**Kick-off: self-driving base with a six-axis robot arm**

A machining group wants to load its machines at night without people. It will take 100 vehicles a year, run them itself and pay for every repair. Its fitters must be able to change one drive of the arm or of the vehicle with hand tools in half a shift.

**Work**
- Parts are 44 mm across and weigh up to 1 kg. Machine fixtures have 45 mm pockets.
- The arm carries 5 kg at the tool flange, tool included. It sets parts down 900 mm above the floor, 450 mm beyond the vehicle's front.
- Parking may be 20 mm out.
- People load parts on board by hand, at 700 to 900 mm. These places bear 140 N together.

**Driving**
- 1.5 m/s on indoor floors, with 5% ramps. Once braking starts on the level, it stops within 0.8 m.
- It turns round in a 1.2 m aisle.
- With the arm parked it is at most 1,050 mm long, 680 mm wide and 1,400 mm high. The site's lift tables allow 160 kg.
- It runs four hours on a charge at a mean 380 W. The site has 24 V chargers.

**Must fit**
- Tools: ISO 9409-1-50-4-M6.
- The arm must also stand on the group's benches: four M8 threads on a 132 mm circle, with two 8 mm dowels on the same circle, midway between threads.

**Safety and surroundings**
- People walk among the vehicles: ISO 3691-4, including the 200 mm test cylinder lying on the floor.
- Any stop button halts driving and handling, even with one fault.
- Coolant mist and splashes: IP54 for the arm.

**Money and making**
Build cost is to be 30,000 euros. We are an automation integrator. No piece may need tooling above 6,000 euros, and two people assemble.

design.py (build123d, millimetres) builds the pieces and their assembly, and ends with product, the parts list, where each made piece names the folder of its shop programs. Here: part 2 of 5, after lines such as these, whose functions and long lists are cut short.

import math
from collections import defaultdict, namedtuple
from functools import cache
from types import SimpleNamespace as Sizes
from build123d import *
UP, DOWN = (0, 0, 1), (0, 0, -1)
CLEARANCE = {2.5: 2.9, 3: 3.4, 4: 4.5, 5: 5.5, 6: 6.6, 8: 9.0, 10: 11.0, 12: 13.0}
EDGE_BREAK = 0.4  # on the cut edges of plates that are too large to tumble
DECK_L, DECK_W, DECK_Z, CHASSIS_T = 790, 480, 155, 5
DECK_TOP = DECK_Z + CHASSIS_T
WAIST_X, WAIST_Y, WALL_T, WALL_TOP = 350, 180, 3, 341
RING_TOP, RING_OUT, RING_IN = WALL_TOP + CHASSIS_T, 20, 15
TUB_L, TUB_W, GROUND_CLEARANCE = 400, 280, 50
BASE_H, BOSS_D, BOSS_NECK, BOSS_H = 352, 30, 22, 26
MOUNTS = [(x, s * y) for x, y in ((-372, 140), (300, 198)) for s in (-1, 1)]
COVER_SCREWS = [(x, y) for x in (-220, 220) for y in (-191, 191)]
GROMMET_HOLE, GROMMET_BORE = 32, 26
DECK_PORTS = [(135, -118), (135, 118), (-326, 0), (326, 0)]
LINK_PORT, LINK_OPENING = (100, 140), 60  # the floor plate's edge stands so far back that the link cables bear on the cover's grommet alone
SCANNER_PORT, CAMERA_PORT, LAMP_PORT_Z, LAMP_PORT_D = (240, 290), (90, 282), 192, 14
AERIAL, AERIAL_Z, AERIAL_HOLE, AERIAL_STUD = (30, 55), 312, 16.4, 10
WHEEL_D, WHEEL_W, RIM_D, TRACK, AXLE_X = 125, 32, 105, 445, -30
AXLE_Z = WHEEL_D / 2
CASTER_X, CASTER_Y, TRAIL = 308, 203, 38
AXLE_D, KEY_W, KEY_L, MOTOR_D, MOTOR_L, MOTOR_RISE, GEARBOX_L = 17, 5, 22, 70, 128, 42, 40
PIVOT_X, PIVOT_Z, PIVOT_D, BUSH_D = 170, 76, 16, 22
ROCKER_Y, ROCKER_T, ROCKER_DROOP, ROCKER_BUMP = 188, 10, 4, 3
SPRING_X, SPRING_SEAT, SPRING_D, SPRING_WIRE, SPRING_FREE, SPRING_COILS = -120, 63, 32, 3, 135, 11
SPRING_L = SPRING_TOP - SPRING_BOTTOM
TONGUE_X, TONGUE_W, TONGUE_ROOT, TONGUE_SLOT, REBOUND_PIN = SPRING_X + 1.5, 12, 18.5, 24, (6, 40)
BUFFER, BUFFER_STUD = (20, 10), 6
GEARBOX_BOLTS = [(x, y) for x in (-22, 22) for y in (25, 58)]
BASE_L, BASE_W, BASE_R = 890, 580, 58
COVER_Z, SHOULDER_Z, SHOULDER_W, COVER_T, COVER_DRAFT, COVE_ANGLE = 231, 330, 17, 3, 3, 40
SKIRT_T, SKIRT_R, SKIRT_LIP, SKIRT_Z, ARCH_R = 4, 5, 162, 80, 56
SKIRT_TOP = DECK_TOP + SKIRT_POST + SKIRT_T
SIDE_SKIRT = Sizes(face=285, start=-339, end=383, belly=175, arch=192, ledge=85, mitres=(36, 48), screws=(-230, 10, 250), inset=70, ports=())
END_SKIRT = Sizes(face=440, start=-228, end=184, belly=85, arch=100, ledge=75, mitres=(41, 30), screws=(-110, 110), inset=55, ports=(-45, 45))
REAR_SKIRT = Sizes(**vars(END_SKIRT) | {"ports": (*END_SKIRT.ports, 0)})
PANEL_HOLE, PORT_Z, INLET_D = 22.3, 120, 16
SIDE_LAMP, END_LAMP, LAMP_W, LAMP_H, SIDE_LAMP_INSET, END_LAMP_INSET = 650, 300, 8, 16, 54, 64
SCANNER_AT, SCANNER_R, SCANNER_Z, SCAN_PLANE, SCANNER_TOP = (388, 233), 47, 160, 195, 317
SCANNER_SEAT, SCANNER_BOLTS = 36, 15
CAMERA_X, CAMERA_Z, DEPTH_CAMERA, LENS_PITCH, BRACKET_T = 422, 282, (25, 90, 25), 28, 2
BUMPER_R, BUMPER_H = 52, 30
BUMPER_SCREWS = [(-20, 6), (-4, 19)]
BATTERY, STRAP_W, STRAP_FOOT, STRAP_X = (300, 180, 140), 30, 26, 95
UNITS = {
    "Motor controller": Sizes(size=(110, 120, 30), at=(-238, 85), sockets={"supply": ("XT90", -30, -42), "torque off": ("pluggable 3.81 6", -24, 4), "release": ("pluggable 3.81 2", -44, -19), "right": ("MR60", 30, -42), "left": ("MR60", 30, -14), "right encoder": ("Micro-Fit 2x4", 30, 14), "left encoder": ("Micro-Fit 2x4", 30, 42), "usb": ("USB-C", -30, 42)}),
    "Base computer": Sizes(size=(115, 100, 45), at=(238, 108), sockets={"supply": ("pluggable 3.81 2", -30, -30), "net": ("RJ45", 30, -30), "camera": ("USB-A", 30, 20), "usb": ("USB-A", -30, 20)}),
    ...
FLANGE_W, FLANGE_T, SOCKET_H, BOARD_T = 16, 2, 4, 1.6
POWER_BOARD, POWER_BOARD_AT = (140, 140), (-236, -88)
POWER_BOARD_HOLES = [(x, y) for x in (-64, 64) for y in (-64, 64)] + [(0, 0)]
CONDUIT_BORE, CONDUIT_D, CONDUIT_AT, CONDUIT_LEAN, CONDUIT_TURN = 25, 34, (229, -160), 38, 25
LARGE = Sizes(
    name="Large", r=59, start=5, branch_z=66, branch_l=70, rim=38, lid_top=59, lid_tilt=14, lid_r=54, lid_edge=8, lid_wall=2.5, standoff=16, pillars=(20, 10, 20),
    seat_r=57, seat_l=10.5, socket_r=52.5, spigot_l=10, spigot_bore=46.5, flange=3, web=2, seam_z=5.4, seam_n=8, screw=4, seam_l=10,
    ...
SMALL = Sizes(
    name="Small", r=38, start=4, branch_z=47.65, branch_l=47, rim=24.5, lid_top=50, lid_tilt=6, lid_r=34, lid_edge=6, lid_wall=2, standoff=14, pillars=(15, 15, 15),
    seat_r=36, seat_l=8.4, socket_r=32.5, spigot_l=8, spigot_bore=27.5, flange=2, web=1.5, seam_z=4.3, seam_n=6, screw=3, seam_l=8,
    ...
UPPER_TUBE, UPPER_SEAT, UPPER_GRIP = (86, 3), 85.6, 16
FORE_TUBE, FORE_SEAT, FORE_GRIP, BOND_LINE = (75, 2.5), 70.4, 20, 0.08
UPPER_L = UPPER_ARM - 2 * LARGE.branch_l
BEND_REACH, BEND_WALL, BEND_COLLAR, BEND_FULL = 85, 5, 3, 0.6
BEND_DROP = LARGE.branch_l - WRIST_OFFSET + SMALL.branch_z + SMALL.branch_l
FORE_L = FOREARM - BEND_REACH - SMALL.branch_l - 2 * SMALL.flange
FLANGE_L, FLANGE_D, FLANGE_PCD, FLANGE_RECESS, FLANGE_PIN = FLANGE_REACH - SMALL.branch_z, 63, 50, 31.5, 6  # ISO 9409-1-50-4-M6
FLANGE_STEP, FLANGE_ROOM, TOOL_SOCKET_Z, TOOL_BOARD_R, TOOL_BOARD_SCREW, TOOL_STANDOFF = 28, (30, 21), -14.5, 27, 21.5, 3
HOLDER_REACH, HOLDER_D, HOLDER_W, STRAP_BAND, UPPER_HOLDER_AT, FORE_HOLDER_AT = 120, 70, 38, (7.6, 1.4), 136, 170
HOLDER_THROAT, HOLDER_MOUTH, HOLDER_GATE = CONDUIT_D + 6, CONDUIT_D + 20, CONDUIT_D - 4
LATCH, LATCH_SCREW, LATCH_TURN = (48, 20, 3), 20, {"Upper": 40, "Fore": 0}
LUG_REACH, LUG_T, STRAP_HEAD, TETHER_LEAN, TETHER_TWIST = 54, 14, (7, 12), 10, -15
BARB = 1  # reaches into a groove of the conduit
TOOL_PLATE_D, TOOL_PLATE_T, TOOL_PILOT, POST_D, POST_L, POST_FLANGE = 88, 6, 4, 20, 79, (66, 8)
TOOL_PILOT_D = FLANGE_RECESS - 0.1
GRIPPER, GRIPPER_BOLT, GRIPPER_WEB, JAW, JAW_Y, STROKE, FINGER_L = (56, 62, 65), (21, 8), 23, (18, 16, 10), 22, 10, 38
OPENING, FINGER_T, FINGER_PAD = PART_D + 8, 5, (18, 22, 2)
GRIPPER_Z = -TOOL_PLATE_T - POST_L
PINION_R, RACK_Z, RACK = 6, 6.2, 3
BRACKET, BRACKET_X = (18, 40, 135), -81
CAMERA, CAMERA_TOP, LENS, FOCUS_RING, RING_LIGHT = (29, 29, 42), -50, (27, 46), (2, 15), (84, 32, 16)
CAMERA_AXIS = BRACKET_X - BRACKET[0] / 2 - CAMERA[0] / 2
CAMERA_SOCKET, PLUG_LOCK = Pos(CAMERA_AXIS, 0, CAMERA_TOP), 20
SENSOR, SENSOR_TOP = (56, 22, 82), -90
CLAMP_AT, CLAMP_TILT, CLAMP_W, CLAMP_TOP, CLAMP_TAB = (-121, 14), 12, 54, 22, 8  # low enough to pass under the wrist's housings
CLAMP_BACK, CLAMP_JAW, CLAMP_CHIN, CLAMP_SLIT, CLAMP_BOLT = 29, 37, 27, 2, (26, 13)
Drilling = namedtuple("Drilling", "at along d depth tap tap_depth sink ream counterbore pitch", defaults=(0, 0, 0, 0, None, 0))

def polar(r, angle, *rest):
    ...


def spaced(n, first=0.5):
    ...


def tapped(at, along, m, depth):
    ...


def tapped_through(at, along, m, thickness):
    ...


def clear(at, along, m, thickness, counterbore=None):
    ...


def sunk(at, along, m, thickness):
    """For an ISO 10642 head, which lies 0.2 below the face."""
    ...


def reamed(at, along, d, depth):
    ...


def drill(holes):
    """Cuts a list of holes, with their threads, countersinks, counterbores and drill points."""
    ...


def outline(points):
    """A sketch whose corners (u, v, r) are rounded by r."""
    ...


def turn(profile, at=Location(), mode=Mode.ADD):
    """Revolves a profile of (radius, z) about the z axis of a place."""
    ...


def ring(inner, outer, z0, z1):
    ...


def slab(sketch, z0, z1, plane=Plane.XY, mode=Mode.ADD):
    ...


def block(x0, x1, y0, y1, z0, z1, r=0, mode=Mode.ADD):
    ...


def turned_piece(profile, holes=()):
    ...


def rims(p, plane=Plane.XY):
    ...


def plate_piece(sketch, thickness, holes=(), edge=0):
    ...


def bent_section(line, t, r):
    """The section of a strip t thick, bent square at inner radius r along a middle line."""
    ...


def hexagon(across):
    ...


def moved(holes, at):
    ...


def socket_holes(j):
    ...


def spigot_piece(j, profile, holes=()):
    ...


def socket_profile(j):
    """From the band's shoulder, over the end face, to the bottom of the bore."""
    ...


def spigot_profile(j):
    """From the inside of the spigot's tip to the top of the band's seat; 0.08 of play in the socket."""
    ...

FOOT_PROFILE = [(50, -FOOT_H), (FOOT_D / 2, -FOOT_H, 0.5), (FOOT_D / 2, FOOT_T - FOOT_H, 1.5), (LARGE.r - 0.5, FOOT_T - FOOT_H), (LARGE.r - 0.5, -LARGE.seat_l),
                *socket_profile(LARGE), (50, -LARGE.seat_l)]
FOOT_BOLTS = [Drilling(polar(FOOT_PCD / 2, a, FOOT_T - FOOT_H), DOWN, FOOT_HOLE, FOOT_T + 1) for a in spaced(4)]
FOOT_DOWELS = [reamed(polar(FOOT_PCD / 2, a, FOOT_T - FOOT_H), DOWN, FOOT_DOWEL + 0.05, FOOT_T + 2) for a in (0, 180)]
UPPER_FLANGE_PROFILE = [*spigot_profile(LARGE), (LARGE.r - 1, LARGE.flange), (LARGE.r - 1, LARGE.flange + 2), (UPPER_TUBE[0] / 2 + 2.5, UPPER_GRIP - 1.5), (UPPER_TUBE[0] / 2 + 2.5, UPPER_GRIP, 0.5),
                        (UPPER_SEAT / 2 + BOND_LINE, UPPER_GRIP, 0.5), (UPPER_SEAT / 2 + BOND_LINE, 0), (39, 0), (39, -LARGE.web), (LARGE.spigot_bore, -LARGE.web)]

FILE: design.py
FORE_FLANGE_PROFILE = [*spigot_profile(SMALL), (FORE_SEAT / 2 - BOND_LINE, SMALL.flange), (FORE_SEAT / 2 - BOND_LINE, SMALL.flange + FORE_GRIP, 0.6),
                       (31, SMALL.flange + FORE_GRIP), (31, SMALL.flange + 3.5), (SMALL.spigot_bore, SMALL.flange)]
UPPER_TUBE_PROFILE = [(UPPER_TUBE[0] / 2 - UPPER_TUBE[1], 0), (UPPER_SEAT / 2, 0, 0.5), (UPPER_SEAT / 2, UPPER_GRIP), (UPPER_TUBE[0] / 2, UPPER_GRIP + 1),
                      (UPPER_TUBE[0] / 2, UPPER_L - UPPER_GRIP - 1), (UPPER_SEAT / 2, UPPER_L - UPPER_GRIP), (UPPER_SEAT / 2, UPPER_L, 0.5), (UPPER_TUBE[0] / 2 - UPPER_TUBE[1], UPPER_L)]
FORE_TUBE_PROFILE = [(FORE_SEAT / 2, 0, 0.3), (FORE_TUBE[0] / 2, 0), (FORE_TUBE[0] / 2, FORE_L), (FORE_SEAT / 2, FORE_L, 0.3), (FORE_SEAT / 2, FORE_L - FORE_GRIP - 1),
                     (FORE_TUBE[0] / 2 - FORE_TUBE[1], FORE_L - FORE_GRIP - 2), (FORE_TUBE[0] / 2 - FORE_TUBE[1], FORE_GRIP + 2), (FORE_SEAT / 2, FORE_GRIP + 1)]
BEND_END = Pos(BEND_REACH, 0, -BEND_DROP) * Rot(0, 90, 0)
TOOL_FLANGE_PROFILE = [(0, 6 - FLANGE_L), (FLANGE_RECESS / 2, 6 - FLANGE_L), (FLANGE_RECESS / 2, -FLANGE_L, 0.5), (FLANGE_D / 2, -FLANGE_L, 0.5), (FLANGE_D / 2, -FLANGE_STEP),
                       (SMALL.r - 0.5, -FLANGE_STEP, 1.5), (SMALL.r - 0.5, -SMALL.seat_l), *socket_profile(SMALL), (FLANGE_ROOM[0], -SMALL.seat_l),
                       (FLANGE_ROOM[0], -FLANGE_ROOM[1]), (0, -FLANGE_ROOM[1])]
TOOL_FACE_HOLES = [tapped(polar(FLANGE_PCD / 2, a, -FLANGE_L), UP, 6, 8) for a in spaced(4)] + [reamed((0, FLANGE_PCD / 2, -FLANGE_L), UP, FLANGE_PIN, 7.5)]
TOOL_BOARD_HOLES = [tapped((s * TOOL_BOARD_SCREW, 0, -FLANGE_ROOM[1]), DOWN, 3, 6.5) for s in (-1, 1)]
TOOL_SOCKET_HOLE = Drilling((0, SMALL.r - 0.5, TOOL_SOCKET_Z), (0, -1, 0), 7, 12, 8, 10, pitch=1)


def make_foot():
    return turned_piece(FOOT_PROFILE, FOOT_BOLTS + FOOT_DOWELS + socket_holes(LARGE))


def make_upper_arm_tube():
    return turned_piece(UPPER_TUBE_PROFILE)


def make_upper_arm_flange():
    return spigot_piece(LARGE, UPPER_FLANGE_PROFILE)


def make_forearm_tube():
    return turned_piece(FORE_TUBE_PROFILE)


def make_forearm_flange():
    return spigot_piece(SMALL, FORE_FLANGE_PROFILE)


@cache
def bend_body(wall=0.0):
    """A boundary surface that turns the elbow's circle through a right angle into the forearm's."""
    z0, x1, big, small = -LARGE.seat_l - 2, BEND_REACH - SMALL.seat_l - 2, LARGE.r - 0.8 - wall, SMALL.r + 0.2 - wall

    def guide(u, v):
        start, end = Vector(big * u, big * v, z0), Vector(x1, small * v, small * u - BEND_DROP)
        return [start, start + Vector(0, 0, BEND_FULL * (end.Z - z0)), end - Vector(BEND_FULL * (x1 - start.X), -4 * v, 0), end]

    weights = [[w] * 4 for w in (1, math.sqrt(0.5), 1)]
    skin = [Face.make_bezier_surface([guide(*polar(1, a)), guide(*polar(math.sqrt(2), a + 45)), guide(*polar(1, a + 90))], weights) for a in spaced(4)]
    edges = [e for face in skin for e in face.edges()]
    ends = [Face(Wire([e for e in edges if abs(tuple(e.center())[k] - at) < 1e-4])) for k, at in ((2, z0), (0, x1))]
    return Solid(Shell(skin + ends))


def make_elbow_bend():
    with BuildPart() as p:
        add(bend_body())
        add(bend_body(BEND_WALL), mode=Mode.SUBTRACT)
        for j, at, r in ((LARGE, Location(), LARGE.r - 0.5), (SMALL, BEND_END, SMALL.r + 0.5)):
            back = -j.seat_l - BEND_COLLAR
            turn([(j.socket_r - 2, back), (r, back), (r, -j.seat_l), *socket_profile(j), (j.socket_r - 2, -j.seat_l)], at)
        drill(socket_holes(LARGE) + moved(socket_holes(SMALL), BEND_END))
    return p.part


def make_tool_flange():
    return turned_piece(TOOL_FLANGE_PROFILE, TOOL_FACE_HOLES + TOOL_BOARD_HOLES + [TOOL_SOCKET_HOLE] + socket_holes(SMALL))


def tool_board_sketch():
    with BuildSketch() as s:
        Circle(TOOL_BOARD_R)
        with Locations((0, 16)):
            Rectangle(2 * TOOL_BOARD_R, TOOL_BOARD_R, align=(Align.CENTER, Align.MIN), mode=Mode.SUBTRACT)
        with GridLocations(2 * TOOL_BOARD_SCREW, 1, 2, 1):
            Circle(1.6, mode=Mode.SUBTRACT)
    return s.sketch


def make_tool_board():
    return plate_piece(tool_board_sketch(), BOARD_T)


def make_tool_socket():
    """M8 socket with eight pins, IEC 61076-2-104."""
    return turned_piece([(0, -7), (4, -7), (4, 0), (5, 0), (5, 3), (4, 3), (4, 9), (3, 9), (3, 2), (0, 2)])


# ================================================================ Conduit holders
def saddle_line(tube_r, grow=0.0):
    """The way of a strap: round the tube and over the saddle's crown."""
    crown, reach = 0.5 * tube_r, 0.5 * tube_r + 9
    angle = math.degrees(math.acos((tube_r - crown) / reach))
    a, b = polar(tube_r + grow, angle), polar(crown + grow, angle)
    with BuildSketch() as s:
        with BuildLine():
            ThreePointArc(a, (-tube_r - grow, 0), (a[0], -a[1]))
            Line((a[0], -a[1]), (reach + b[0], -b[1]))
            ThreePointArc((reach + b[0], -b[1]), (reach + crown + grow, 0), (reach + b[0], b[1]))
            Line((reach + b[0], b[1]), a)
        make_face()
    return s.sketch


def tether_line(grow=0.0):
    """The way of the forearm strap's second loop: from its head through the holder's lug."""
    head, bar, r = (FORE_TUBE[0] + STRAP_BAND[1]) / 2, HOLDER_REACH - LUG_REACH + LUG_T / 2, LUG_T / 2 + grow
    with BuildSketch() as s:
        with BuildLine():
            Polyline((bar, -r), (bar - LUG_T / 2, -r), (head, -1 - grow), (head, 1 + grow), (bar - LUG_T / 2, r), (bar, r))
            ThreePointArc((bar, r), (bar + r, 0), (bar, -r))
        make_face()
    return s.sketch


RING_AT = Pos(HOLDER_REACH, 0, 0)
TETHER_AT = Pos(FORE_TUBE[0] / 2, 0, 0) * Rot(0, TETHER_LEAN, 0) * Rot(TETHER_TWIST, 0, 0) * Pos(-FORE_TUBE[0] / 2, 0, 0)
LATCH_AT = {kind: RING_AT * Rot(0, 0, angle) * Pos(0, -HOLDER_D / 2, 0) * Rot(90, 0, 0) for kind, angle in LATCH_TURN.items()}
LATCH_PILOTS = [Drilling((s * LATCH_SCREW, 0, 0), DOWN, 2.3, 9) for s in (-1, 1)]
STRAP_WAY = (STRAP_BAND[0] + 1, STRAP_BAND[1] + 0.8)


def holder_bore():
    """Flared toward both ends, so that the conduit's crests run through without catching."""
    half = HOLDER_W / 2
    with BuildPart() as p:
        with BuildSketch(Plane.XZ):
            with BuildLine():
                Polyline((HOLDER_MOUTH / 2, half), (0, half), (0, -half), (HOLDER_MOUTH / 2, -half))
                ThreePointArc((HOLDER_MOUTH / 2, -half), (HOLDER_THROAT / 2, 0), (HOLDER_MOUTH / 2, half))
            make_face()
        revolve(axis=Axis.Z)
    return p.part


def conduit_holder(foot, kind):
    """A guide ring on its foot. The conduit is pressed in sideways through a gate, which the latch shuts."""
    half, seat = HOLDER_W / 2, LATCH[0] / 2 + 1
    with BuildPart() as p:
        add(foot)
        turn([(0, -half), (HOLDER_D / 2, -half, 3), (HOLDER_D / 2, half, 3), (0, half)], RING_AT)
        slab(outline([(x * seat, y * (half - 5), 5) for x, y in ((-1, -1), (1, -1), (1, 1), (-1, 1))]), -14, 0, Plane(LATCH_AT[kind]))
        add(RING_AT * holder_bore(), mode=Mode.SUBTRACT)
        with Locations(LATCH_AT[kind]):
            Box(HOLDER_GATE, HOLDER_W, HOLDER_D, mode=Mode.SUBTRACT)
        drill(moved(LATCH_PILOTS, LATCH_AT[kind]))
    return p.part


def make_upper_conduit_holder():
    tube_r, half = UPPER_TUBE[0] / 2, HOLDER_W / 2
    with BuildPart() as stem:
        slab(saddle_line(tube_r), -11, 11)
        block(0, HOLDER_REACH, -20, 20, -half, half, mode=Mode.INTERSECT)
        slab(outline([(tube_r, -11), (tube_r + 12, -11), (tube_r + 32, -half), (HOLDER_REACH, -half), (HOLDER_REACH, half), (tube_r + 32, half), (tube_r + 12, 11), (tube_r, 11)]), -9, 9, Plane.XZ)
        turn(ring(0, tube_r, -half, half), Rot(0, 0, 180), Mode.SUBTRACT)
        slab(saddle_line(tube_r, STRAP_WAY[1]) - saddle_line(tube_r), -STRAP_WAY[0] / 2, STRAP_WAY[0] / 2, mode=Mode.SUBTRACT)
        slab(outline([(tube_r + 20, -5, 3), (tube_r + 38, -5, 3), (tube_r + 38, 5, 3), (tube_r + 20, 5, 3)]), -9, 9, Plane.XZ, Mode.SUBTRACT)
    return conduit_holder(stem.part, "Upper")


def make_fore_conduit_holder():
    """It has no stem: the conduit's bow carries it, and the strap through its lug keeps it to the forearm."""
    tip, half = HOLDER_REACH - LUG_REACH, HOLDER_W / 2
    with BuildPart() as lug:
        slab(outline([(tip, -half, 14), (HOLDER_REACH, -half), (HOLDER_REACH, half), (tip, half, 14)]), -LUG_T / 2, LUG_T / 2, Plane.XZ)
        slab(tether_line(STRAP_WAY[1]) - tether_line(), -STRAP_WAY[0] / 2, STRAP_WAY[0] / 2, mode=Mode.SUBTRACT)
    return conduit_holder(lug.part, "Fore")


def make_holder_latch():
    """Its nose fills the gate flush with the bore, and leaves the conduit free."""
    x, y, t = LATCH[0] / 2, LATCH[1] / 2, LATCH[2]
    with BuildPart() as p:
        block(-x, x, -y, y, 0, t, r=6)
        block(0.3 - HOLDER_GATE / 2, HOLDER_GATE / 2 - 0.3, -y, y, (HOLDER_THROAT - HOLDER_D) / 2 - 2, 0)
        add(Pos(0, 0, -HOLDER_D / 2) * Rot(90, 0, 0) * holder_bore(), mode=Mode.SUBTRACT)
        block(10 - x, x - 10, 3 - y, y - 3, t, 2 * t, r=4)
        drill([clear((s * LATCH_SCREW, 0, t), DOWN, 3, t) for s in (-1, 1)])
    return p.part


def strap_head(tube_r, side):
    """Without its pawl"""
    with BuildSketch() as s:
        RectangleRounded(STRAP_HEAD[1], STRAP_HEAD[1], 2)
        offset(amount=-1.2, mode=Mode.SUBTRACT)
    slab(s.sketch, *sorted((side * (tube_r + 0.5), side * (tube_r + STRAP_HEAD[0]))), Plane.YZ)


def make_upper_holder_strap():
    tube_r = UPPER_TUBE[0] / 2
    with BuildPart() as p:
        slab(saddle_line(tube_r, STRAP_BAND[1]) - saddle_line(tube_r), -STRAP_BAND[0] / 2, STRAP_BAND[0] / 2)
        strap_head(tube_r, -1)
    return p.part


def make_fore_holder_strap():
    """One loop is drawn tight on the tube; the other holds the lug, and lets the holder swivel with the conduit."""
    tube_r, half = FORE_TUBE[0] / 2, STRAP_BAND[0] / 2
    with BuildPart() as p:
        turn(ring(tube_r, tube_r + STRAP_BAND[1], -half, half), Rot(0, 0, 180))
        strap_head(tube_r, 1)
        slab(tether_line(STRAP_BAND[1]) - tether_line(), -half, half, Plane(TETHER_AT))
    return p.part


FITTING_FOOT = Rot(0, 0, CONDUIT_TURN)
FITTING_BORE = FITTING_FOOT * Rot(0, CONDUIT_LEAN, 0)
FITTING_SCREWS = [polar(27, CONDUIT_TURN + a) for a in (-90, 90)]


def barb(z):
    """A ring in a bore, with a ramp over which the conduit's crests are pushed in from above."""
    return [(CONDUIT_D / 2, z), (CONDUIT_D / 2 - BARB, z), (CONDUIT_D / 2 - BARB, z + 1), (CONDUIT_D / 2, z + 3)]


def make_conduit_fitting():
    """Takes the conduit's end on the arm deck, at the lean at which it rises."""
    with BuildPart() as p:
        turn([(0, -18), (CONDUIT_D / 2 + 3, -18), (CONDUIT_D / 2 + 3, 34, 1), (0, 34)], FITTING_BORE)
        split(bisect_by=Plane.XY, keep=Keep.TOP)
        slab(outline([(x * 9, y * 34, 8) for x, y in ((-1, -1), (1, -1), (1, 1), (-1, 1))]), 0, 4, Plane(FITTING_FOOT))
        turn([(0, -20), (CONDUIT_BORE / 2, -20), (CONDUIT_BORE / 2, 16), (CONDUIT_D / 2, 16), *barb(29), (CONDUIT_D / 2, 35), (0, 35)], FITTING_BORE, Mode.SUBTRACT)
        drill([clear((x, y, 4), DOWN, 4, 4) for x, y in FITTING_SCREWS])
    return p.part


# ================================================================ Tool
BRACKET_SCREWS = [(BRACKET_X, s * 12) for s in (-1, 1)]
POST_PIN = (0, 7)
TOOL_PLATE_BOLTS = [clear(polar(FLANGE_PCD / 2, a, 0), DOWN, 6, TOOL_PLATE_T) for a in spaced(4)]
TOOL_PLATE_HOLES = (TOOL_PLATE_BOLTS + [clear((x, y, 0), DOWN, 5, TOOL_PLATE_T) for x, y in BRACKET_SCREWS]
                    + [sunk((0, 0, TOOL_PILOT), DOWN, 6, TOOL_PLATE_T + TOOL_PILOT), reamed((0, FLANGE_PCD / 2, 0), DOWN, FLANGE_PIN, TOOL_PLATE_T + 2)])
TOOL_PLATE_PIN = reamed((*POST_PIN, -TOOL_PLATE_T), UP, 3.05, 5)
POST_BOTTOM = GRIPPER_Z + POST_FLANGE[1]
POST_PROFILE = [(0, GRIPPER_Z), (POST_FLANGE[0] / 2, GRIPPER_Z, 0.5), (POST_FLANGE[0] / 2, POST_BOTTOM, 0.5), (POST_D / 2, POST_BOTTOM, 2), (POST_D / 2, -TOOL_PLATE_T, 0.3), (0, -TOOL_PLATE_T)]
GRIPPER_SCREWS = [(x * GRIPPER_BOLT[0], y * GRIPPER_BOLT[1]) for x in (-1, 1) for y in (-1, 1)]
DRIVER_HOLES = [Drilling((*h.at[:2], GRIPPER_Z), UP, 10.5, POST_FLANGE[1] + 1) for h in TOOL_PLATE_BOLTS]  # the tool plate's screws are driven through these
POST_HOLES = ([tapped((0, 0, -TOOL_PLATE_T), DOWN, 6, 13), reamed((*POST_PIN, -TOOL_PLATE_T), DOWN, 3, 7)]
              + [tapped_through((x, y, GRIPPER_Z), UP, 4, POST_FLANGE[1]) for x, y in GRIPPER_SCREWS] + DRIVER_HOLES)
JAW_Z = GRIPPER_Z - GRIPPER[2]
GRIPPER_HOLES = [clear((x, y, JAW_Z), UP, 4, GRIPPER[2], (8, GRIPPER[2] - GRIPPER_WEB)) for x, y in GRIPPER_SCREWS]
GRIPPER_SOCKET = Pos(12, GRIPPER[1] / 2, GRIPPER_Z - 12) * Rot(-90, 0, 0)
FINGER_Y, FINGER_TOP, FINGER_TIP = OPENING / 2 + FINGER_PAD[2], JAW_Z - 4, JAW_Z - FINGER_L
JAW_HOLES = [tapped((s * 4.5, JAW_Y - 2, FINGER_TOP), UP, 3, 7) for s in (-1, 1)]
FINGER_HOLES = [clear(h.at, DOWN, 3, FINGER_T) for h in JAW_HOLES]
FINGER_SIDE = [(JAW_Y - JAW[1] / 2, FINGER_TOP), (JAW_Y - JAW[1] / 2, FINGER_TOP - FINGER_T), (FINGER_Y, FINGER_TOP - FINGER_T, 3.5), (FINGER_Y, FINGER_TIP), (FINGER_Y + FINGER_T - 1, FINGER_TIP),
               (FINGER_Y + FINGER_T + 1, FINGER_TOP)]
BRACKET_BOTTOM = -TOOL_PLATE_T - BRACKET[2]
CAMERA_SCREW_Z, SENSOR_SCREW_Z = (CAMERA_TOP - 10, CAMERA_TOP - 32), (SENSOR_TOP - 8, SENSOR_TOP - 32)
BRACKET_HOLES = ([tapped((x, y, -TOOL_PLATE_T), DOWN, 5, 13) for x, y in BRACKET_SCREWS] + [tapped((x, y, BRACKET_BOTTOM), UP, 4, 10) for x, y in BRACKET_SCREWS]
                 + [clear((BRACKET_X + BRACKET[0] / 2, 0, z), (-1, 0, 0), 3, BRACKET[0]) for z in CAMERA_SCREW_Z]
                 + [tapped((BRACKET_X, BRACKET[1] / 2, z), (0, -1, 0), 4, 10) for z in SENSOR_SCREW_Z])
CAMERA_HOLES = [tapped((BRACKET_X - BRACKET[0] / 2, 0, z), (-1, 0, 0), 3, 8) for z in CAMERA_SCREW_Z]
LENS_Z = CAMERA_TOP - CAMERA[2]


def tool_plate_sketch():
    with BuildSketch() as s:
        Circle(TOOL_PLATE_D / 2)
        add(outline([(BRACKET_X - 10, -BRACKET[1] / 2, 3), (0, -BRACKET[1] / 2), (0, BRACKET[1] / 2), (BRACKET_X - 10, BRACKET[1] / 2, 3)]))
        fillet(s.vertices().filter_by_position(Axis.X, -TOOL_PLATE_D / 2, -1), 22)
    return s.sketch


def make_tool_plate():
    with BuildPart() as p:
        slab(tool_plate_sketch(), -TOOL_PLATE_T, 0)
        turn([(0, 0), (TOOL_PILOT_D / 2, 0), (TOOL_PILOT_D / 2, TOOL_PILOT, 0.4), (0, TOOL_PILOT)])
        drill(TOOL_PLATE_HOLES + [TOOL_PLATE_PIN])
    return p.part


def make_tool_post():
    return turned_piece(POST_PROFILE, POST_HOLES)


def make_gripper():
    x, y = GRIPPER[0] / 2, GRIPPER[1] / 2
    with BuildPart() as p:
        block(-x, x, -y, y, JAW_Z, GRIPPER_Z, r=6)
        block(-JAW[0] / 2 - 0.05, JAW[0] / 2 + 0.05, -y, y, JAW_Z, JAW_Z + 3, mode=Mode.SUBTRACT)
        for s in (-1, 1):
            block(-JAW[0] / 2 - 3.05, JAW[0] / 2 + 3.05, *sorted((s * (JAW_Y - JAW[1] / 2 - STROKE), s * (JAW_Y + JAW[1] / 2))), JAW_Z + 2.95, JAW_Z + RACK_Z, mode=Mode.SUBTRACT)
        block(-PINION_R - RACK - 0.3, PINION_R + RACK + 0.3, 1 - y, y - 1, JAW_Z + RACK_Z - 0.05, JAW_Z + RACK_Z + RACK + 0.05, mode=Mode.SUBTRACT)
        turn(ring(0, 2.53, JAW_Z + RACK_Z, JAW_Z + 25.1), mode=Mode.SUBTRACT)
        turn(ring(3, 4, 0, 6), GRIPPER_SOCKET)
        drill(GRIPPER_HOLES)
    return p.part


def make_gripper_pinion():
    low, high = JAW_Z + RACK_Z, JAW_Z + RACK_Z + RACK
    return turned_piece([(0, low), (PINION_R, low), (PINION_R, high), (2.5, high), (2.5, JAW_Z + 25), (0, JAW_Z + 25)])


def make_gripper_jaw():
    y0, y1 = JAW_Y - JAW[1] / 2, JAW_Y + JAW[1] / 2
    with BuildPart() as p:
        block(-JAW[0] / 2, JAW[0] / 2, y0, y1, JAW_Z - 4, JAW_Z + 3)
        block(-JAW[0] / 2 - 3, JAW[0] / 2 + 3, y0, y1, JAW_Z + 3, JAW_Z + JAW[2] - 4)
        block(PINION_R + 0.1, PINION_R + RACK, y0, y1 - 1, JAW_Z + 3, JAW_Z + RACK_Z)
        block(PINION_R + 0.1, PINION_R + RACK, -RACK, y1 - 1, JAW_Z + RACK_Z, JAW_Z + RACK_Z + RACK)
        drill(JAW_HOLES)
    return p.part


def make_finger():
    with BuildPart() as p:
        slab(outline(FINGER_SIDE), -JAW[0] / 2, JAW[0] / 2, Plane.YZ)
        drill(FINGER_HOLES)
    return p.part


def finger_pad_sketch():
    with BuildSketch() as s:
        RectangleRounded(*FINGER_PAD[:2], 2)
    return s.sketch


def make_finger_pad():
    return plate_piece(finger_pad_sketch(), FINGER_PAD[2])


def make_camera_bracket():
    with BuildPart() as p:
        block(BRACKET_X - BRACKET[0] / 2, BRACKET_X + BRACKET[0] / 2, -BRACKET[1] / 2, BRACKET[1] / 2, BRACKET_BOTTOM, -TOOL_PLATE_T)
        drill(BRACKET_HOLES)
    return p.part


def make_camera():
    half = CAMERA[0] / 2
    with BuildPart() as p:
        block(CAMERA_AXIS - half, CAMERA_AXIS + half, -half, half, LENS_Z, CAMERA_TOP, r=2)
        socket("RJ45", CAMERA_SOCKET)  # GigE Vision jack; the two M2 threads of the plug's locking screws are plain holes
        drill(moved([Drilling((s * PLUG_LOCK / 2, 0, 0), DOWN, 2, 4) for s in (-1, 1)], CAMERA_SOCKET))
        turn(ring(0, 12.7, 0, 6), Pos(CAMERA_AXIS, 0, LENS_Z), Mode.SUBTRACT)  # C-mount, 1-32 UN
        drill(CAMERA_HOLES)
    return p.part


def make_lens_ring():
    """The lens's focus ring, set and locked."""
    return turned_piece(ring(LENS[0] / 2 - 1, LENS[0] / 2 + 0.5, -FOCUS_RING[1], -FOCUS_RING[0]))


def make_lens():
    """Screwed straight into the C-mount. From 200 mm it takes in 120 x 90 mm."""
    r, end, (z0, z1) = LENS[0] / 2, -LENS[1], FOCUS_RING
    return turned_piece([(0, 4), (12.7, 4), (12.7, 0), (r + 0.5, 0), (r + 0.5, -z0), (r - 1, -z0), (r - 1, -z1), (r + 0.5, -z1), (r + 0.5, -24), (r - 0.5, -24), (r - 0.5, -28), (r + 0.5, -28),
                         (r + 0.5, -38), (r, -38), (r, end), (r - 2, end), (r - 4, end + 3), (0, end + 2)])


def make_ring_light():
    outer, inner, h = RING_LIGHT[0] / 2, RING_LIGHT[1] / 2, RING_LIGHT[2]
    with BuildPart() as p:
        turn([(inner, 0), (outer, 0, 1), (outer, -6), (outer - 1, -6), (outer - 1, -10), (outer, -10), (outer, -h, 1), (inner, -h, 3)], Pos(CAMERA_AXIS, 0, BRACKET_BOTTOM))
        drill([clear((x, y, BRACKET_BOTTOM - h), UP, 4, h, (8, 4)) for x, y in BRACKET_SCREWS])
    return p.part


def make_height_sensor():
    x0, y0, low = BRACKET_X - 7, BRACKET[1] / 2, SENSOR_TOP - SENSOR[2]
    with BuildPart() as p:
        slab(outline([(x0, SENSOR_TOP, 3), (x0, BRACKET_BOTTOM + 2, 3), (x0 + 23, BRACKET_BOTTOM + 2), (x0 + 23, low, 3), (x0 + SENSOR[0], low, 3), (x0 + SENSOR[0], SENSOR_TOP, 3)]),
             -y0 - SENSOR[1], -y0, Plane.XZ)
        drill([clear((BRACKET_X, y0 + SENSOR[1], z), (0, -1, 0), 4, SENSOR[1]) for z in SENSOR_SCREW_Z])
    return p.part


CLAMP_PLACE = Pos(CLAMP_AT[0], 0, CLAMP_AT[1]) * Rot(CLAMP_TILT, 0, 0)
CLAMP_BORE = CLAMP_PLACE * Rot(-90, 0, 0)
CLAMP_BOLTS = [clear((-CLAMP_BOLT[0], s * CLAMP_BOLT[1], CLAMP_TOP), DOWN, 5, CLAMP_TOP + CLAMP_CHIN, (10, 10)) for s in (-1, 1)]
CLAMP_NUTS = [CLAMP_PLACE * Pos(*h.at[:2], 4 - CLAMP_CHIN) * Rot(180, 0, 30) for h in CLAMP_BOLTS]


def make_conduit_clamp():
    """A slit block that takes the conduit's pull: two bolts draw it shut, with a barb in one of the grooves."""
    half, back, toe = CLAMP_W / 2, CLAMP_AT[0], BRACKET_X + BRACKET[0] / 2
    with BuildPart() as p:
        slab(outline([(-CLAMP_JAW, -CLAMP_CHIN, 6), (0, -CLAMP_CHIN, 12), (CLAMP_BACK, -CLAMP_TAB, 6), (CLAMP_BACK, CLAMP_TOP, 10), (-CLAMP_JAW, CLAMP_TOP, 6)]), -half, half, Plane(CLAMP_PLACE * Rot(90, 0, 0)))
        fillet(p.faces().filter_by(Plane(CLAMP_BORE)).edges(), 4)
        block(back, toe, 4 - half, half - 4, 0, CLAMP_TAB)
        for s in (-1, 1):
            slab(outline([(back, CLAMP_TAB), (toe, CLAMP_TAB), (toe, 2 * CLAMP_TAB, 4), (back, 4 * CLAMP_TAB)]), *sorted((s * (half - 9), s * (half - 4))), Plane.XZ)
        turn([(0, -half - 5), (CONDUIT_D / 2, -half - 5), *barb(12), (CONDUIT_D / 2, half + 5), (0, half + 5)], CLAMP_BORE, Mode.SUBTRACT)
        with Locations(CLAMP_PLACE):
            Box(CLAMP_JAW, CLAMP_W, CLAMP_SLIT, align=(Align.MAX, Align.CENTER, Align.CENTER), mode=Mode.SUBTRACT)
        for at in CLAMP_NUTS:
            slab(hexagon(8.3), 0, 8, Plane(at), Mode.SUBTRACT)
        drill(moved(CLAMP_BOLTS, CLAMP_PLACE) + [Drilling((x, y, CLAMP_TAB), DOWN, 8.3, CLAMP_TAB + 1) for x, y in BRACKET_SCREWS])
    return p.part


# ================================================================ Base: welded chassis
def both_ends(points):
    """Points and their twins half a turn round the middle of the base."""
    return [(s * x, s * y) for s in (1, -1) for x, y in points]


def unit_screws(name):
    (length, _, _), (x, y) = UNITS[name].size, UNITS[name].at
    return [(x + s * (length + FLANGE_W + 3) / 2, y) for s in (-1, 1)]


def strap_screws(x):
    return [(x + a * STRAP_X, b * (BATTERY[1] / 2 + STRAP_FOOT - 8)) for a in (-1, 1) for b in (-1, 1)]


BASE_UNITS = ("Motor controller", "Base computer", "Router", "Safety controller")
CASTERS = [(a * CASTER_X, b * CASTER_Y) for a in (-1, 1) for b in (-1, 1)]
BUFFERS = [(AXLE_X, s * (ROCKER_Y + BUFFER[0] / 2 + 0.5)) for s in (-1, 1)]  # over the rocker, clear of the gearbox
SKIRT_POSTS = both_ends([(x, SIDE_SKIRT.inset - SIDE_SKIRT.face) for x in SIDE_SKIRT.screws] + [(END_SKIRT.face - END_SKIRT.inset, y) for y in END_SKIRT.screws])
PORT_BRACKET_SCREWS = [(DECK_L / 2 - 15, s * 55) for s in (-1, 1)]
SEAT_SCREWS = [tuple((Pos(SCANNER_AT) * Rot(0, 0, 45) * Pos(-SCANNER_SEAT, s * SCANNER_BOLTS)).position)[:2] for s in (-1, 1)]
DECK_HOLES = [tapped_through((x, y, CHASSIS_T), DOWN, m, CHASSIS_T) for m, points in (
    (3, [(POWER_BOARD_AT[0] + x, POWER_BOARD_AT[1] + y) for x, y in POWER_BOARD_HOLES]),
    (4, [at for name in BASE_UNITS for at in unit_screws(name)]),
    (6, BUFFERS),
    (5, SKIRT_POSTS + both_ends(PORT_BRACKET_SCREWS) + strap_screws(0) + both_ends([(SCANNER_AT[0] + x, y - SCANNER_AT[1]) for x, y in BUMPER_SCREWS]))) for x, y in points]
SEAT_HOLES = [sunk((x, y, CHASSIS_T), DOWN, 5, CHASSIS_T) for x, y in both_ends(SEAT_SCREWS)]
TOP_PLATE_HOLES = SEAT_HOLES + [tapped_through((x, y, CHASSIS_T), DOWN, 5, CHASSIS_T) for x, y in COVER_SCREWS]
WALL_LINE = [(-WAIST_X + WALL_T, -WAIST_Y + WALL_T / 2), (WAIST_X - WALL_T / 2, -WAIST_Y + WALL_T / 2), (WAIST_X - WALL_T / 2, WAIST_Y)]
SIDE_PORTS = [(-SCANNER_PORT[0], SCANNER_PORT[1], GROMMET_HOLE), (-60, LAMP_PORT_Z, LAMP_PORT_D)]
END_PORTS = [(*CAMERA_PORT, GROMMET_HOLE), (-40, LAMP_PORT_Z, LAMP_PORT_D)]
AERIAL_PORT = (0, AERIAL_Z, AERIAL_HOLE)

SHELF_Z = CAMERA_Z - DEPTH_CAMERA[2] / 2
WALL_HOLES = [tapped_through((WAIST_X, s * 18, SHELF_Z + 22), (-1, 0, 0), 3, WALL_T) for s in (-1, 1)]
TUB_LINE = [(s * (TUB_W - WALL_T) / 2, z) for s, z in ((-1, DECK_Z), (-1, GROUND_CLEARANCE + WALL_T / 2), (1, GROUND_CLEARANCE + WALL_T / 2), (1, DECK_Z))]
TUB_GAP, TUB_WAIST = MOTOR_D + 12, TUB_W - 20  # each cheek is cut away, down into the floor, where a motor swings through
SHAFT_HALF, SHAFT_HOLE = ROCKER_Y + ROCKER_T + 0.3, 20.4
JOURNAL_R = PIVOT_D / 2 - 0.06  # the bush closes by 0.04 when it is pressed in
CROSS_SHAFT_PROFILE = [(0, -SHAFT_HALF), (JOURNAL_R, -SHAFT_HALF, 0.5), (JOURNAL_R, -TUB_W / 2 - 6), (10, -TUB_W / 2 - 6), (10, TUB_W / 2 + 6),
                       (JOURNAL_R, TUB_W / 2 + 6), (JOURNAL_R, SHAFT_HALF, 0.5), (0, SHAFT_HALF)]
CROSS_SHAFT_HOLES = [tapped((0, 0, s * SHAFT_HALF), (0, 0, -s), 8, 16) for s in (-1, 1)]
BOSS_PROFILE = [(0, BASE_H - BOSS_H), (BOSS_D / 2, BASE_H - BOSS_H, 0.5), (BOSS_D / 2, WALL_TOP), (BOSS_NECK / 2, WALL_TOP), (BOSS_NECK / 2, BASE_H, 0.5), (0, BASE_H)]
BOSS_HOLE = tapped_through((0, 0, BASE_H), DOWN, 10, BOSS_H)


def deck_sketch():
    x, y = DECK_L / 2, DECK_W / 2
    corner = [(x, -y, 12), (x, 168, 6), (352, 184, 30), (332, y, 6)]
    with BuildSketch() as s:
        add(outline(corner + [(-u, -v, r) for u, v, r in corner]))
        with Locations(*CASTERS):
            Circle(CLEARANCE[12] / 2, mode=Mode.SUBTRACT)
        with Locations(*DECK_PORTS):
            Circle(GROMMET_HOLE / 2, mode=Mode.SUBTRACT)
        with Locations(*[(SPRING_X, side * DECK_W / 2) for side in (-1, 1)]):
            RectangleRounded(TONGUE_SLOT, DECK_W - 2 * ROCKER_Y + 2, 2, mode=Mode.SUBTRACT)
    return s.sketch


def make_chassis_deck():
    return plate_piece(deck_sketch(), CHASSIS_T, DECK_HOLES, EDGE_BREAK)


def top_plate_sketch():
    with BuildSketch() as s:
        RectangleRounded(2 * (WAIST_X + RING_OUT), 2 * (WAIST_Y + RING_OUT), 15)
        with Locations(*MOUNTS):
            Circle(21)
        with Locations(*[Rot(0, 0, a) * Pos(SCANNER_AT) * Rot(0, 0, 45) * Pos(-SCANNER_SEAT - 18, 0) for a in (0, 180)]):
            RectangleRounded(60, 54, 8)
        RectangleRounded(2 * (WAIST_X - RING_IN), 2 * (WAIST_Y - RING_IN), 15, mode=Mode.SUBTRACT)
        with Locations(*MOUNTS):
            Circle(BOSS_NECK / 2 + 0.25, mode=Mode.SUBTRACT)
    return s.sketch


def make_chassis_top_plate():
    return plate_piece(top_plate_sketch(), CHASSIS_T, TOP_PLATE_HOLES)


def make_waist_wall():
    """One side and one end of the electronics bay."""
    with BuildPart() as p:
        slab(bent_section(WALL_LINE, WALL_T, WALL_T), DECK_TOP, WALL_TOP)
        drill([Drilling((x, -WAIST_Y, z), (0, 1, 0), d, WALL_T + 1) for x, z, d in (*SIDE_PORTS, AERIAL_PORT)] + [Drilling((WAIST_X, y, z), (-1, 0, 0), d, WALL_T + 1) for y, z, d in END_PORTS] + WALL_HOLES)
    return p.part


def make_motor_tub():
    with BuildPart() as p:
        slab(bent_section(TUB_LINE, WALL_T, WALL_T), -TUB_L / 2, TUB_L / 2, Plane.YZ)
        chamfer(rims(p, Plane.YZ), EDGE_BREAK)
        for s in (-1, 1):
            block(AXLE_X - TUB_GAP / 2, AXLE_X + TUB_GAP / 2, *sorted((s * TUB_WAIST / 2, s * TUB_W)), 0, DECK_Z, r=3, mode=Mode.SUBTRACT)
        drill([Drilling((PIVOT_X, -TUB_W / 2, PIVOT_Z), (0, 1, 0), SHAFT_HOLE, TUB_W + 1)])
    return p.part


def make_cross_shaft():
    return turned_piece(CROSS_SHAFT_PROFILE, CROSS_SHAFT_HOLES)


def make_mounting_boss():
    return turned_piece(BOSS_PROFILE, [BOSS_HOLE])


# ================================================================ Base: running gear
def on_rocker(x, level, angle):
    """The height of the rocker's point at x that comes to this level when the rocker swings up by the angle."""
    return PIVOT_Z + (level - PIVOT_Z - (PIVOT_X - x) * math.sin(math.radians(angle))) / math.cos(math.radians(angle))


REBOUND_PIN_X = TONGUE_X - REBOUND_PIN[1] / 2
REBOUND_PIN_Z = round(on_rocker(REBOUND_PIN_X, DECK_TOP, -ROCKER_DROOP) + REBOUND_PIN[0] / 2, 1)
PAD_TOP = round(on_rocker(AXLE_X - BUFFER[0] / 2 - 3, DECK_Z - BUFFER[1], ROCKER_BUMP), 1)
ROCKER_HOLES = [reamed((PIVOT_X, PIVOT_Z, ROCKER_T / 2), DOWN, BUSH_D, ROCKER_T + 2), reamed((TONGUE_X + TONGUE_W / 2, REBOUND_PIN_Z, 0), (-1, 0, 0), REBOUND_PIN[0], TONGUE_W + 2)]
BUSH_START = TUB_W / 2 + 6.2 - ROCKER_Y
BUSH_PROFILE = [(PIVOT_D / 2, BUSH_START, 0.6), (13, BUSH_START, 0.5), (13, 0), (BUSH_D / 2 + 0.025, 0), (BUSH_D / 2 + 0.025, ROCKER_T, 0.5), (PIVOT_D / 2, ROCKER_T, 0.3)]
WHEEL_IN = (TRACK - WHEEL_W) / 2 - ROCKER_Y
RIM_PROFILE = [(AXLE_D / 2 + 0.01, -WHEEL_W / 2, 0.5), (RIM_D / 2, -WHEEL_W / 2), (RIM_D / 2, WHEEL_W / 2), (RIM_D / 2 - 6, WHEEL_W / 2), (RIM_D / 2 - 10, WHEEL_W / 2 - 6), (AXLE_D / 2 + 0.01, WHEEL_W / 2 - 6, 0.5)]
KEYWAY_TOP = AXLE_D / 2 + 2.3  # DIN 6885
AXLE_END = WHEEL_IN + WHEEL_W - 6.5
GEARBOX_HOLES = [tapped((x, y, 0), DOWN, 6, 12) for x, y in GEARBOX_BOLTS]
AXLE_HOLE = tapped((0, 0, AXLE_END), DOWN, 8, 16)


def rocker_sketch():
    """Pivot eye, gearmotor pad whose top meets the buffer, spring seat, and the tongue that guides the spring."""
    heel, tip = SPRING_X - 22, REBOUND_PIN_Z + 8
    front, rear = ([(SPRING_X + s * TONGUE_ROOT / 2, SPRING_SEAT), (SPRING_X + s * TONGUE_ROOT / 2, SPRING_SEAT + 18), (TONGUE_X + s * TONGUE_W / 2, 130), (TONGUE_X + s * TONGUE_W / 2, tip, 4)] for s in (1, -1))
    with BuildSketch() as s:
        add(outline([(heel, 48, 4), (AXLE_X - 30, 42), (AXLE_X + 25, 42), (PIVOT_X, PIVOT_Z - 20), (PIVOT_X, PIVOT_Z + 20), (AXLE_X + 50, 104, 20), (AXLE_X + 33, PAD_TOP, 10), (AXLE_X - 33, PAD_TOP, 10),
                     (AXLE_X - 48, SPRING_SEAT, 15), *front, *rear[::-1], (heel, SPRING_SEAT, 2)]))
        with Locations((PIVOT_X, PIVOT_Z)):
            Circle(22)
        with Locations((AXLE_X, AXLE_Z)):
            Circle(11, mode=Mode.SUBTRACT)
    return s.sketch


ROCKER_BOLTS = [clear((AXLE_X + x, AXLE_Z + y, ROCKER_T / 2), DOWN, 6, ROCKER_T) for x, y in GEARBOX_BOLTS]


def make_rocker():
    with BuildPart() as p:
        slab(rocker_sketch(), -ROCKER_T / 2, ROCKER_T / 2)
        chamfer(rims(p), EDGE_BREAK)
        drill(ROCKER_HOLES + ROCKER_BOLTS)
    return p.part


def make_rocker_bush():
    return turned_piece(BUSH_PROFILE)


def make_rocker_spring():
    return turned_piece(ring(SPRING_D / 2 - SPRING_WIRE, SPRING_D / 2, 0, SPRING_L))


def make_rocker_buffer():
    return turned_piece([(0, -BUFFER[1]), (BUFFER[0] / 2, -BUFFER[1]), (BUFFER[0] / 2, 0), (3, 0), (3, BUFFER_STUD, 0.6), (0, BUFFER_STUD)])


def make_wheel_gearmotor():
    """Offset spur gearbox, motor, brake and encoders. z runs along the output from the mounting face; y is up."""
    end = -GEARBOX_L - MOTOR_L
    with BuildPart() as p:
        slab(outline([(-14, -16, 10), (14, -16, 10), (37, 28, 20), (37, MOTOR_RISE + 37, 30), (-37, MOTOR_RISE + 37, 30), (-37, 28, 20)]), -GEARBOX_L, 0)
        turn([(0, end), (MOTOR_D / 2 - 4, end, 2), (MOTOR_D / 2 - 4, end + 38), (MOTOR_D / 2, end + 38), (MOTOR_D / 2, -GEARBOX_L), (0, -GEARBOX_L)], Pos(0, MOTOR_RISE))
        turn(ring(0, 10.03, -30, 0), mode=Mode.SUBTRACT)
        drill(GEARBOX_HOLES)
    return p.part


def key_sketch():
    with BuildSketch() as s:
        with Locations((0, WHEEL_IN + 1.5 + KEY_L / 2)):
            SlotOverall(KEY_L, KEY_W, rotation=90)
    return s.sketch


def make_wheel_axle():
    with BuildPart() as p:
        turn([(0, -29.9), (10, -29.9), (10, WHEEL_IN), (AXLE_D / 2, WHEEL_IN), (AXLE_D / 2, AXLE_END, 0.5), (0, AXLE_END)])
        slab(key_sketch(), AXLE_D / 2 - 3, AXLE_D, Plane.YZ, Mode.SUBTRACT)
        drill([AXLE_HOLE])
    return p.part


def make_wheel_key():
    with BuildPart() as p:
        slab(key_sketch(), AXLE_D / 2 - 3, AXLE_D / 2 + 2, Plane.YZ)
    return p.part


def make_wheel_hub():
    with BuildPart() as p:
        turn(RIM_PROFILE)
        block(0, KEYWAY_TOP, -KEY_W / 2 - 0.01, KEY_W / 2 + 0.01, -WHEEL_W, WHEEL_W, mode=Mode.SUBTRACT)
    return p.part


def tyre(inner, edge):
    with BuildPart() as p:
        revolve(Plane.XZ * outline([(inner, -WHEEL_W / 2), (AXLE_Z, -WHEEL_W / 2, edge), (AXLE_Z, WHEEL_W / 2, edge), (inner, WHEEL_W / 2)]), Axis.Z)
    return p.part


def make_drive_tyre():
    return tyre(RIM_D / 2, 5)


def make_caster_stem():
    return turned_piece([(0, DECK_Z - 9), (28, DECK_Z - 9), (28, DECK_Z, 3), (6, DECK_Z), (6, DECK_Z + 22, 1), (0, DECK_Z + 22)])


def make_caster_fork():
    inner, crown = WHEEL_W / 2 + 4, DECK_Z - 9.05
    with BuildPart() as p:
        slab(outline([(-TRAIL - 19, AXLE_Z + 2, 8), (-TRAIL + 3, AXLE_Z - 19, 8), (24, 105, 25), (30, crown - 4), (-22, crown - 4), (-10, 115, 14)]), -inner - 3, inner + 3, Plane.XZ)
        block(-80, 40, -inner, inner, 0, crown - 10, mode=Mode.SUBTRACT)
        turn([(0, crown - 10), (34, crown - 10), (34, crown, 3), (0, crown)])
        turn([(0, -inner - 7), (8, -inner - 7, 1), (8, -inner), (6, -inner), (6, inner), (8, inner), (8, inner + 7, 1), (0, inner + 7)], Pos(-TRAIL, 0, AXLE_Z) * Rot(90, 0, 0))
    return p.part


def make_caster_wheel():
    half = WHEEL_W / 2
    side = [(6.05, half + 3.8), (14, half + 3.8), (17, half - 5), (44, half - 5), (47, half), (51, half)]
    return turned_piece(side + [(r, -z) for r, z in side[::-1]])


def make_caster_tyre():
    return tyre(51, 8)


# ================================================================ Base: covers, lamps and sensors
COVER_HOLES = ([Drilling((x, y, RING_TOP + COVER_T), DOWN, d, COVER_T + 2) for d, points in ((25, MOUNTS), (GROMMET_HOLE, [LINK_PORT]), (7, COVER_SCREWS)) for x, y in points]
               + [Drilling((BASE_L / 2, k * LENS_PITCH, CAMERA_Z), (-1, 0, 0), 22, 9) for k in (-1, 0, 1)])


@cache
def cover_body(wall=0.0, bottom=COVER_Z):
    """Drafted sides, a shoulder, and a cove up to the plateau; with a wall, the room inside."""
    def plan(inset):
        RectangleRounded(BASE_L - 2 * inset, BASE_W - 2 * inset, BASE_R - inset)

    draft, shoulder, top = math.tan(math.radians(COVER_DRAFT)), SHOULDER_Z - wall, RING_TOP + COVER_T - wall
    with BuildPart() as p:
        with BuildSketch(Plane.XY.offset(bottom)):
            plan(wall + (bottom - COVER_Z) * draft)
        extrude(amount=shoulder - bottom, taper=COVER_DRAFT)
        with BuildSketch(Plane.XY.offset(shoulder)):
            plan((SHOULDER_Z - COVER_Z) * draft + SHOULDER_W + wall * math.tan(math.radians(45 - COVE_ANGLE / 2)))
        extrude(amount=top - shoulder, taper=COVE_ANGLE)
        level = lambda z: p.faces().filter_by(Plane.XY).filter_by_position(Axis.Z, z - 0.1, z + 0.1)[0]
        fillet(level(shoulder).outer_wire().edges(), 9 - wall)
        fillet(level(shoulder).inner_wires()[0].edges(), 15 + wall)
        fillet(level(top).edges(), 10 - wall)
    return p.part


def make_top_cover():
    with BuildPart() as p:
        add(cover_body())
        add(cover_body(COVER_T, COVER_Z - 1), mode=Mode.SUBTRACT)
        drill(COVER_HOLES)
    return p.part


def skirt_face(k):
    """The upright face, from its lower edge with the caster arches to the start of the bend."""
    top = SKIRT_TOP - SKIRT_T - SKIRT_R
    with BuildSketch() as s:
        add(outline([(k.start, top), (k.start, SKIRT_LIP, 4), (-k.arch, SKIRT_LIP, ARCH_R), (-k.belly, SKIRT_Z, 5), (k.belly, SKIRT_Z, 5), (k.arch, SKIRT_LIP, ARCH_R), (k.end, SKIRT_LIP, 4), (k.end, top)]))
        for x in k.ports:
            with Locations((x, PORT_Z)):
                Circle(PANEL_HOLE / 2, mode=Mode.SUBTRACT)
    return s.sketch


def skirt_ledge(k):
    """The ledge under the scanners' slot; y runs inward from the face."""
    y = SKIRT_T + SKIRT_R
    with BuildSketch() as s:
        add(outline([(k.start, y), (k.end, y), (k.end - k.mitres[1], k.ledge, 5), (k.start + k.mitres[0], k.ledge, 5)]))
        with Locations(*[(x, k.inset) for x in k.screws]):
            SlotOverall(8, 5.8, mode=Mode.SUBTRACT)
    return s.sketch


def skirt(k):
    bend = SKIRT_T + SKIRT_R
    with BuildPart() as p:
        slab(skirt_face(k), -SKIRT_T, 0, Plane.XZ)
        with BuildSketch(Plane.YZ.offset(k.start)):
            with Locations((bend, SKIRT_TOP - bend)):
                Circle(bend)
                Circle(SKIRT_R, mode=Mode.SUBTRACT)
                Rectangle(bend, bend, align=(Align.MAX, Align.MIN), mode=Mode.INTERSECT)
        extrude(amount=k.end - k.start)
        slab(skirt_ledge(k), SKIRT_TOP - SKIRT_T, SKIRT_TOP)
    return p.part


def make_side_skirt():
    return skirt(SIDE_SKIRT)


def make_end_skirt():
    return skirt(END_SKIRT)


def make_rear_skirt():
    return skirt(REAR_SKIRT)


BUMPER_PLAN = [(-3, -BUMPER_R), (BUMPER_R, -BUMPER_R, BUMPER_R), (BUMPER_R, 3), (41, 3, 12), (-16, 39, 3), (-38, 12, 3), (-3, -42, 12)]
BUMPER_HOLES = [clear((x, y, BUMPER_H), DOWN, 5, BUMPER_H, (10, BUMPER_H - 15)) for x, y in BUMPER_SCREWS]


def make_corner_bumper():
    return plate_piece(outline(BUMPER_PLAN), BUMPER_H, BUMPER_HOLES)


def make_light_strip(length):
    """Side-emitting LED strip in a silicone diffuser, whose domed face looks outward; y runs inward."""
    with BuildPart() as p:
        slab(outline([(0, 0, 1), (LAMP_W, 0), (LAMP_W, LAMP_H, 1), (0, LAMP_H, 6)]), -length / 2, length / 2, Plane.YZ)
    return p.part


SCANNER_HOLES = [tapped((-SCANNER_SEAT, s * SCANNER_BOLTS, SCANNER_TOP), DOWN, 5, 9) for s in (-1, 1)]
SCANNER_SOCKET = Pos(-35, SCANNER_R, SCANNER_PORT[1]) * Rot(-90, 0, 0)
SCANNER_SEAT_SIZE = (20, 2 * SCANNER_BOLTS + 20, WALL_TOP - SCANNER_TOP)
SCANNER_SEAT_HOLES = [clear((0, s * SCANNER_BOLTS, SCANNER_SEAT_SIZE[2] / 2), DOWN, 5, SCANNER_SEAT_SIZE[2]) for s in (-1, 1)]


def make_scanner_case():
    """The scanner hangs head down; x points out of the corner."""
    with BuildPart() as p:
        slab(outline([(-55, -SCANNER_R, 6), (SCANNER_R, -SCANNER_R, SCANNER_R - 0.5), (SCANNER_R, SCANNER_R, SCANNER_R - 0.5), (-55, SCANNER_R, 6)]), COVER_Z + 3, SCANNER_TOP)
        turn(ring(4.5, 6, 0, 8), SCANNER_SOCKET)
        drill(SCANNER_HOLES)
    return p.part


def make_scanner_head():
    with BuildPart() as p:
        revolve(Plane.XZ * outline([(0, SCANNER_Z), (SCANNER_R, SCANNER_Z, 10), (SCANNER_R, SCAN_PLANE - 14, 2), (SCANNER_R - 9, SCAN_PLANE - 11), (SCANNER_R - 2, SCAN_PLANE + 25),
                                    (SCANNER_R - 1, SCAN_PLANE + 25), (SCANNER_R - 1, COVER_Z + 3), (0, COVER_Z + 3)]), Axis.Z)
    return p.part


def make_corner_seat():
    with BuildPart() as p:
        Box(*SCANNER_SEAT_SIZE)
        drill(SCANNER_SEAT_HOLES)
    return p.part


def strip_piece(k):
    """A bent strip: its middle line lies in the xz plane and its width along y."""
    with BuildPart() as p:
        slab(bent_section(k.line, k.t, k.t), -k.width / 2, k.width / 2, Plane.XZ)
        tips = [Vector(x, s * k.width / 2, z) for x, z in (k.line[0], k.line[-1]) for s in (-1, 1)]
        fillet([e for e in p.edges() if any((e.center() - tip).length < 0.01 for tip in tips)], k.corner)
        drill(k.holes)
    return p.part


SHELF = Sizes(t=BRACKET_T, width=60, corner=4, line=[(WAIST_X + 1, SHELF_Z + 32), (WAIST_X + 1, SHELF_Z - 1), (CAMERA_X + 10, SHELF_Z - 1)],
              holes=[clear((WAIST_X + BRACKET_T, *h.at[1:]), h.along, 3, BRACKET_T) for h in WALL_HOLES] + [clear((CAMERA_X, s * 18, SHELF_Z - BRACKET_T), UP, 4, BRACKET_T) for s in (-1, 1)])
DEPTH_CAMERA_HOLES = [tapped((CAMERA_X, s * 18, SHELF_Z), UP, 4, 8) for s in (-1, 1)]


PORT_BRACKET_BEND = (END_SKIRT.face - SKIRT_T - BRACKET_T / 2, DECK_Z - BRACKET_T / 2)
PORT_BRACKET = Sizes(t=BRACKET_T, width=136, corner=6, line=[(DECK_L / 2 - 30, PORT_BRACKET_BEND[1]), PORT_BRACKET_BEND, (PORT_BRACKET_BEND[0], PORT_Z - 24)],
                     holes=[clear((x, y, DECK_Z - BRACKET_T), UP, 5, BRACKET_T) for x, y in PORT_BRACKET_SCREWS]
                     + [Drilling((END_SKIRT.face - SKIRT_T, y, PORT_Z), (-1, 0, 0), PANEL_HOLE, BRACKET_T + 1) for y in REAR_SKIRT.ports])


def make_port_bracket():
    """Backs an end skirt, and leads a push on its socket or switches into the deck"""
    return strip_piece(PORT_BRACKET)


def make_camera_shelf():
    return strip_piece(SHELF)


def make_depth_camera():
    with BuildPart() as p:
        with BuildSketch(Plane.YZ.offset(CAMERA_X)):
            with Locations((0, CAMERA_Z)):
                SlotOverall(DEPTH_CAMERA[1], DEPTH_CAMERA[2])
        extrude(amount=DEPTH_CAMERA[0] / 2, both=True)
        drill(DEPTH_CAMERA_HOLES + [Drilling((CAMERA_X + DEPTH_CAMERA[0] / 2, k * LENS_PITCH, CAMERA_Z), (-1, 0, 0), 9, 0.5) for k in (-1, 0, 1)])
    return p.part


def panel_device(front, length=26):
    """A device for a 22 mm panel hole, with its M22 x 1 barrel below z = 0."""
    return turned_piece([(0, -length), (11, -length, 1), (11, 0), (14, 0), *front])


def make_ultrasonic_sensor():
    return panel_device([(14, 3, 1), (8, 3), (8, 2), (0, 2)])


def make_aerial():
    """Stands out from the steel waist, behind the plastic cover"""
    r, length = AERIAL[0] / 2, AERIAL[1]
    return turned_piece([(0, -AERIAL_STUD), (8, -AERIAL_STUD, 1), (8, 0), (r, 0), (r, 8), (r - 3, length, 3), (0, length)])


def make_main_switch():
    return panel_device([(14, 2.5, 1), (9, 2.5), (9, 4.5, 1), (0, 4.5)])


def make_charge_socket():
    return panel_device([(14, 3, 1), (INLET_D / 2, 3), (INLET_D / 2, -12), (0, -12)])


def make_socket_cap():
    return turned_piece([(0, -3), (INLET_D / 2 + 0.15, -3, 1), (INLET_D / 2 + 0.15, 3), (10, 3), (12, 4.5), (12, 5.5, 0.5), (0, 5.5)])


def make_brake_release_switch():
    with BuildPart() as p:
        add(panel_device([(14, 2.5, 1), (0, 2.5)]))
        block(-2.5, 2.5, -10, 10, 0, 5, r=2)
    return p.part


def make_pendant_stop_button():
    return panel_device([(14, 6), (9, 7), (9, 13), (18, 13, 1), (17, 25, 4), (0, 26)], 16)


def make_pendant_power_button():
    return panel_device([(14, 2, 1), (8, 2), (8, 3), (0, 3)], 12)
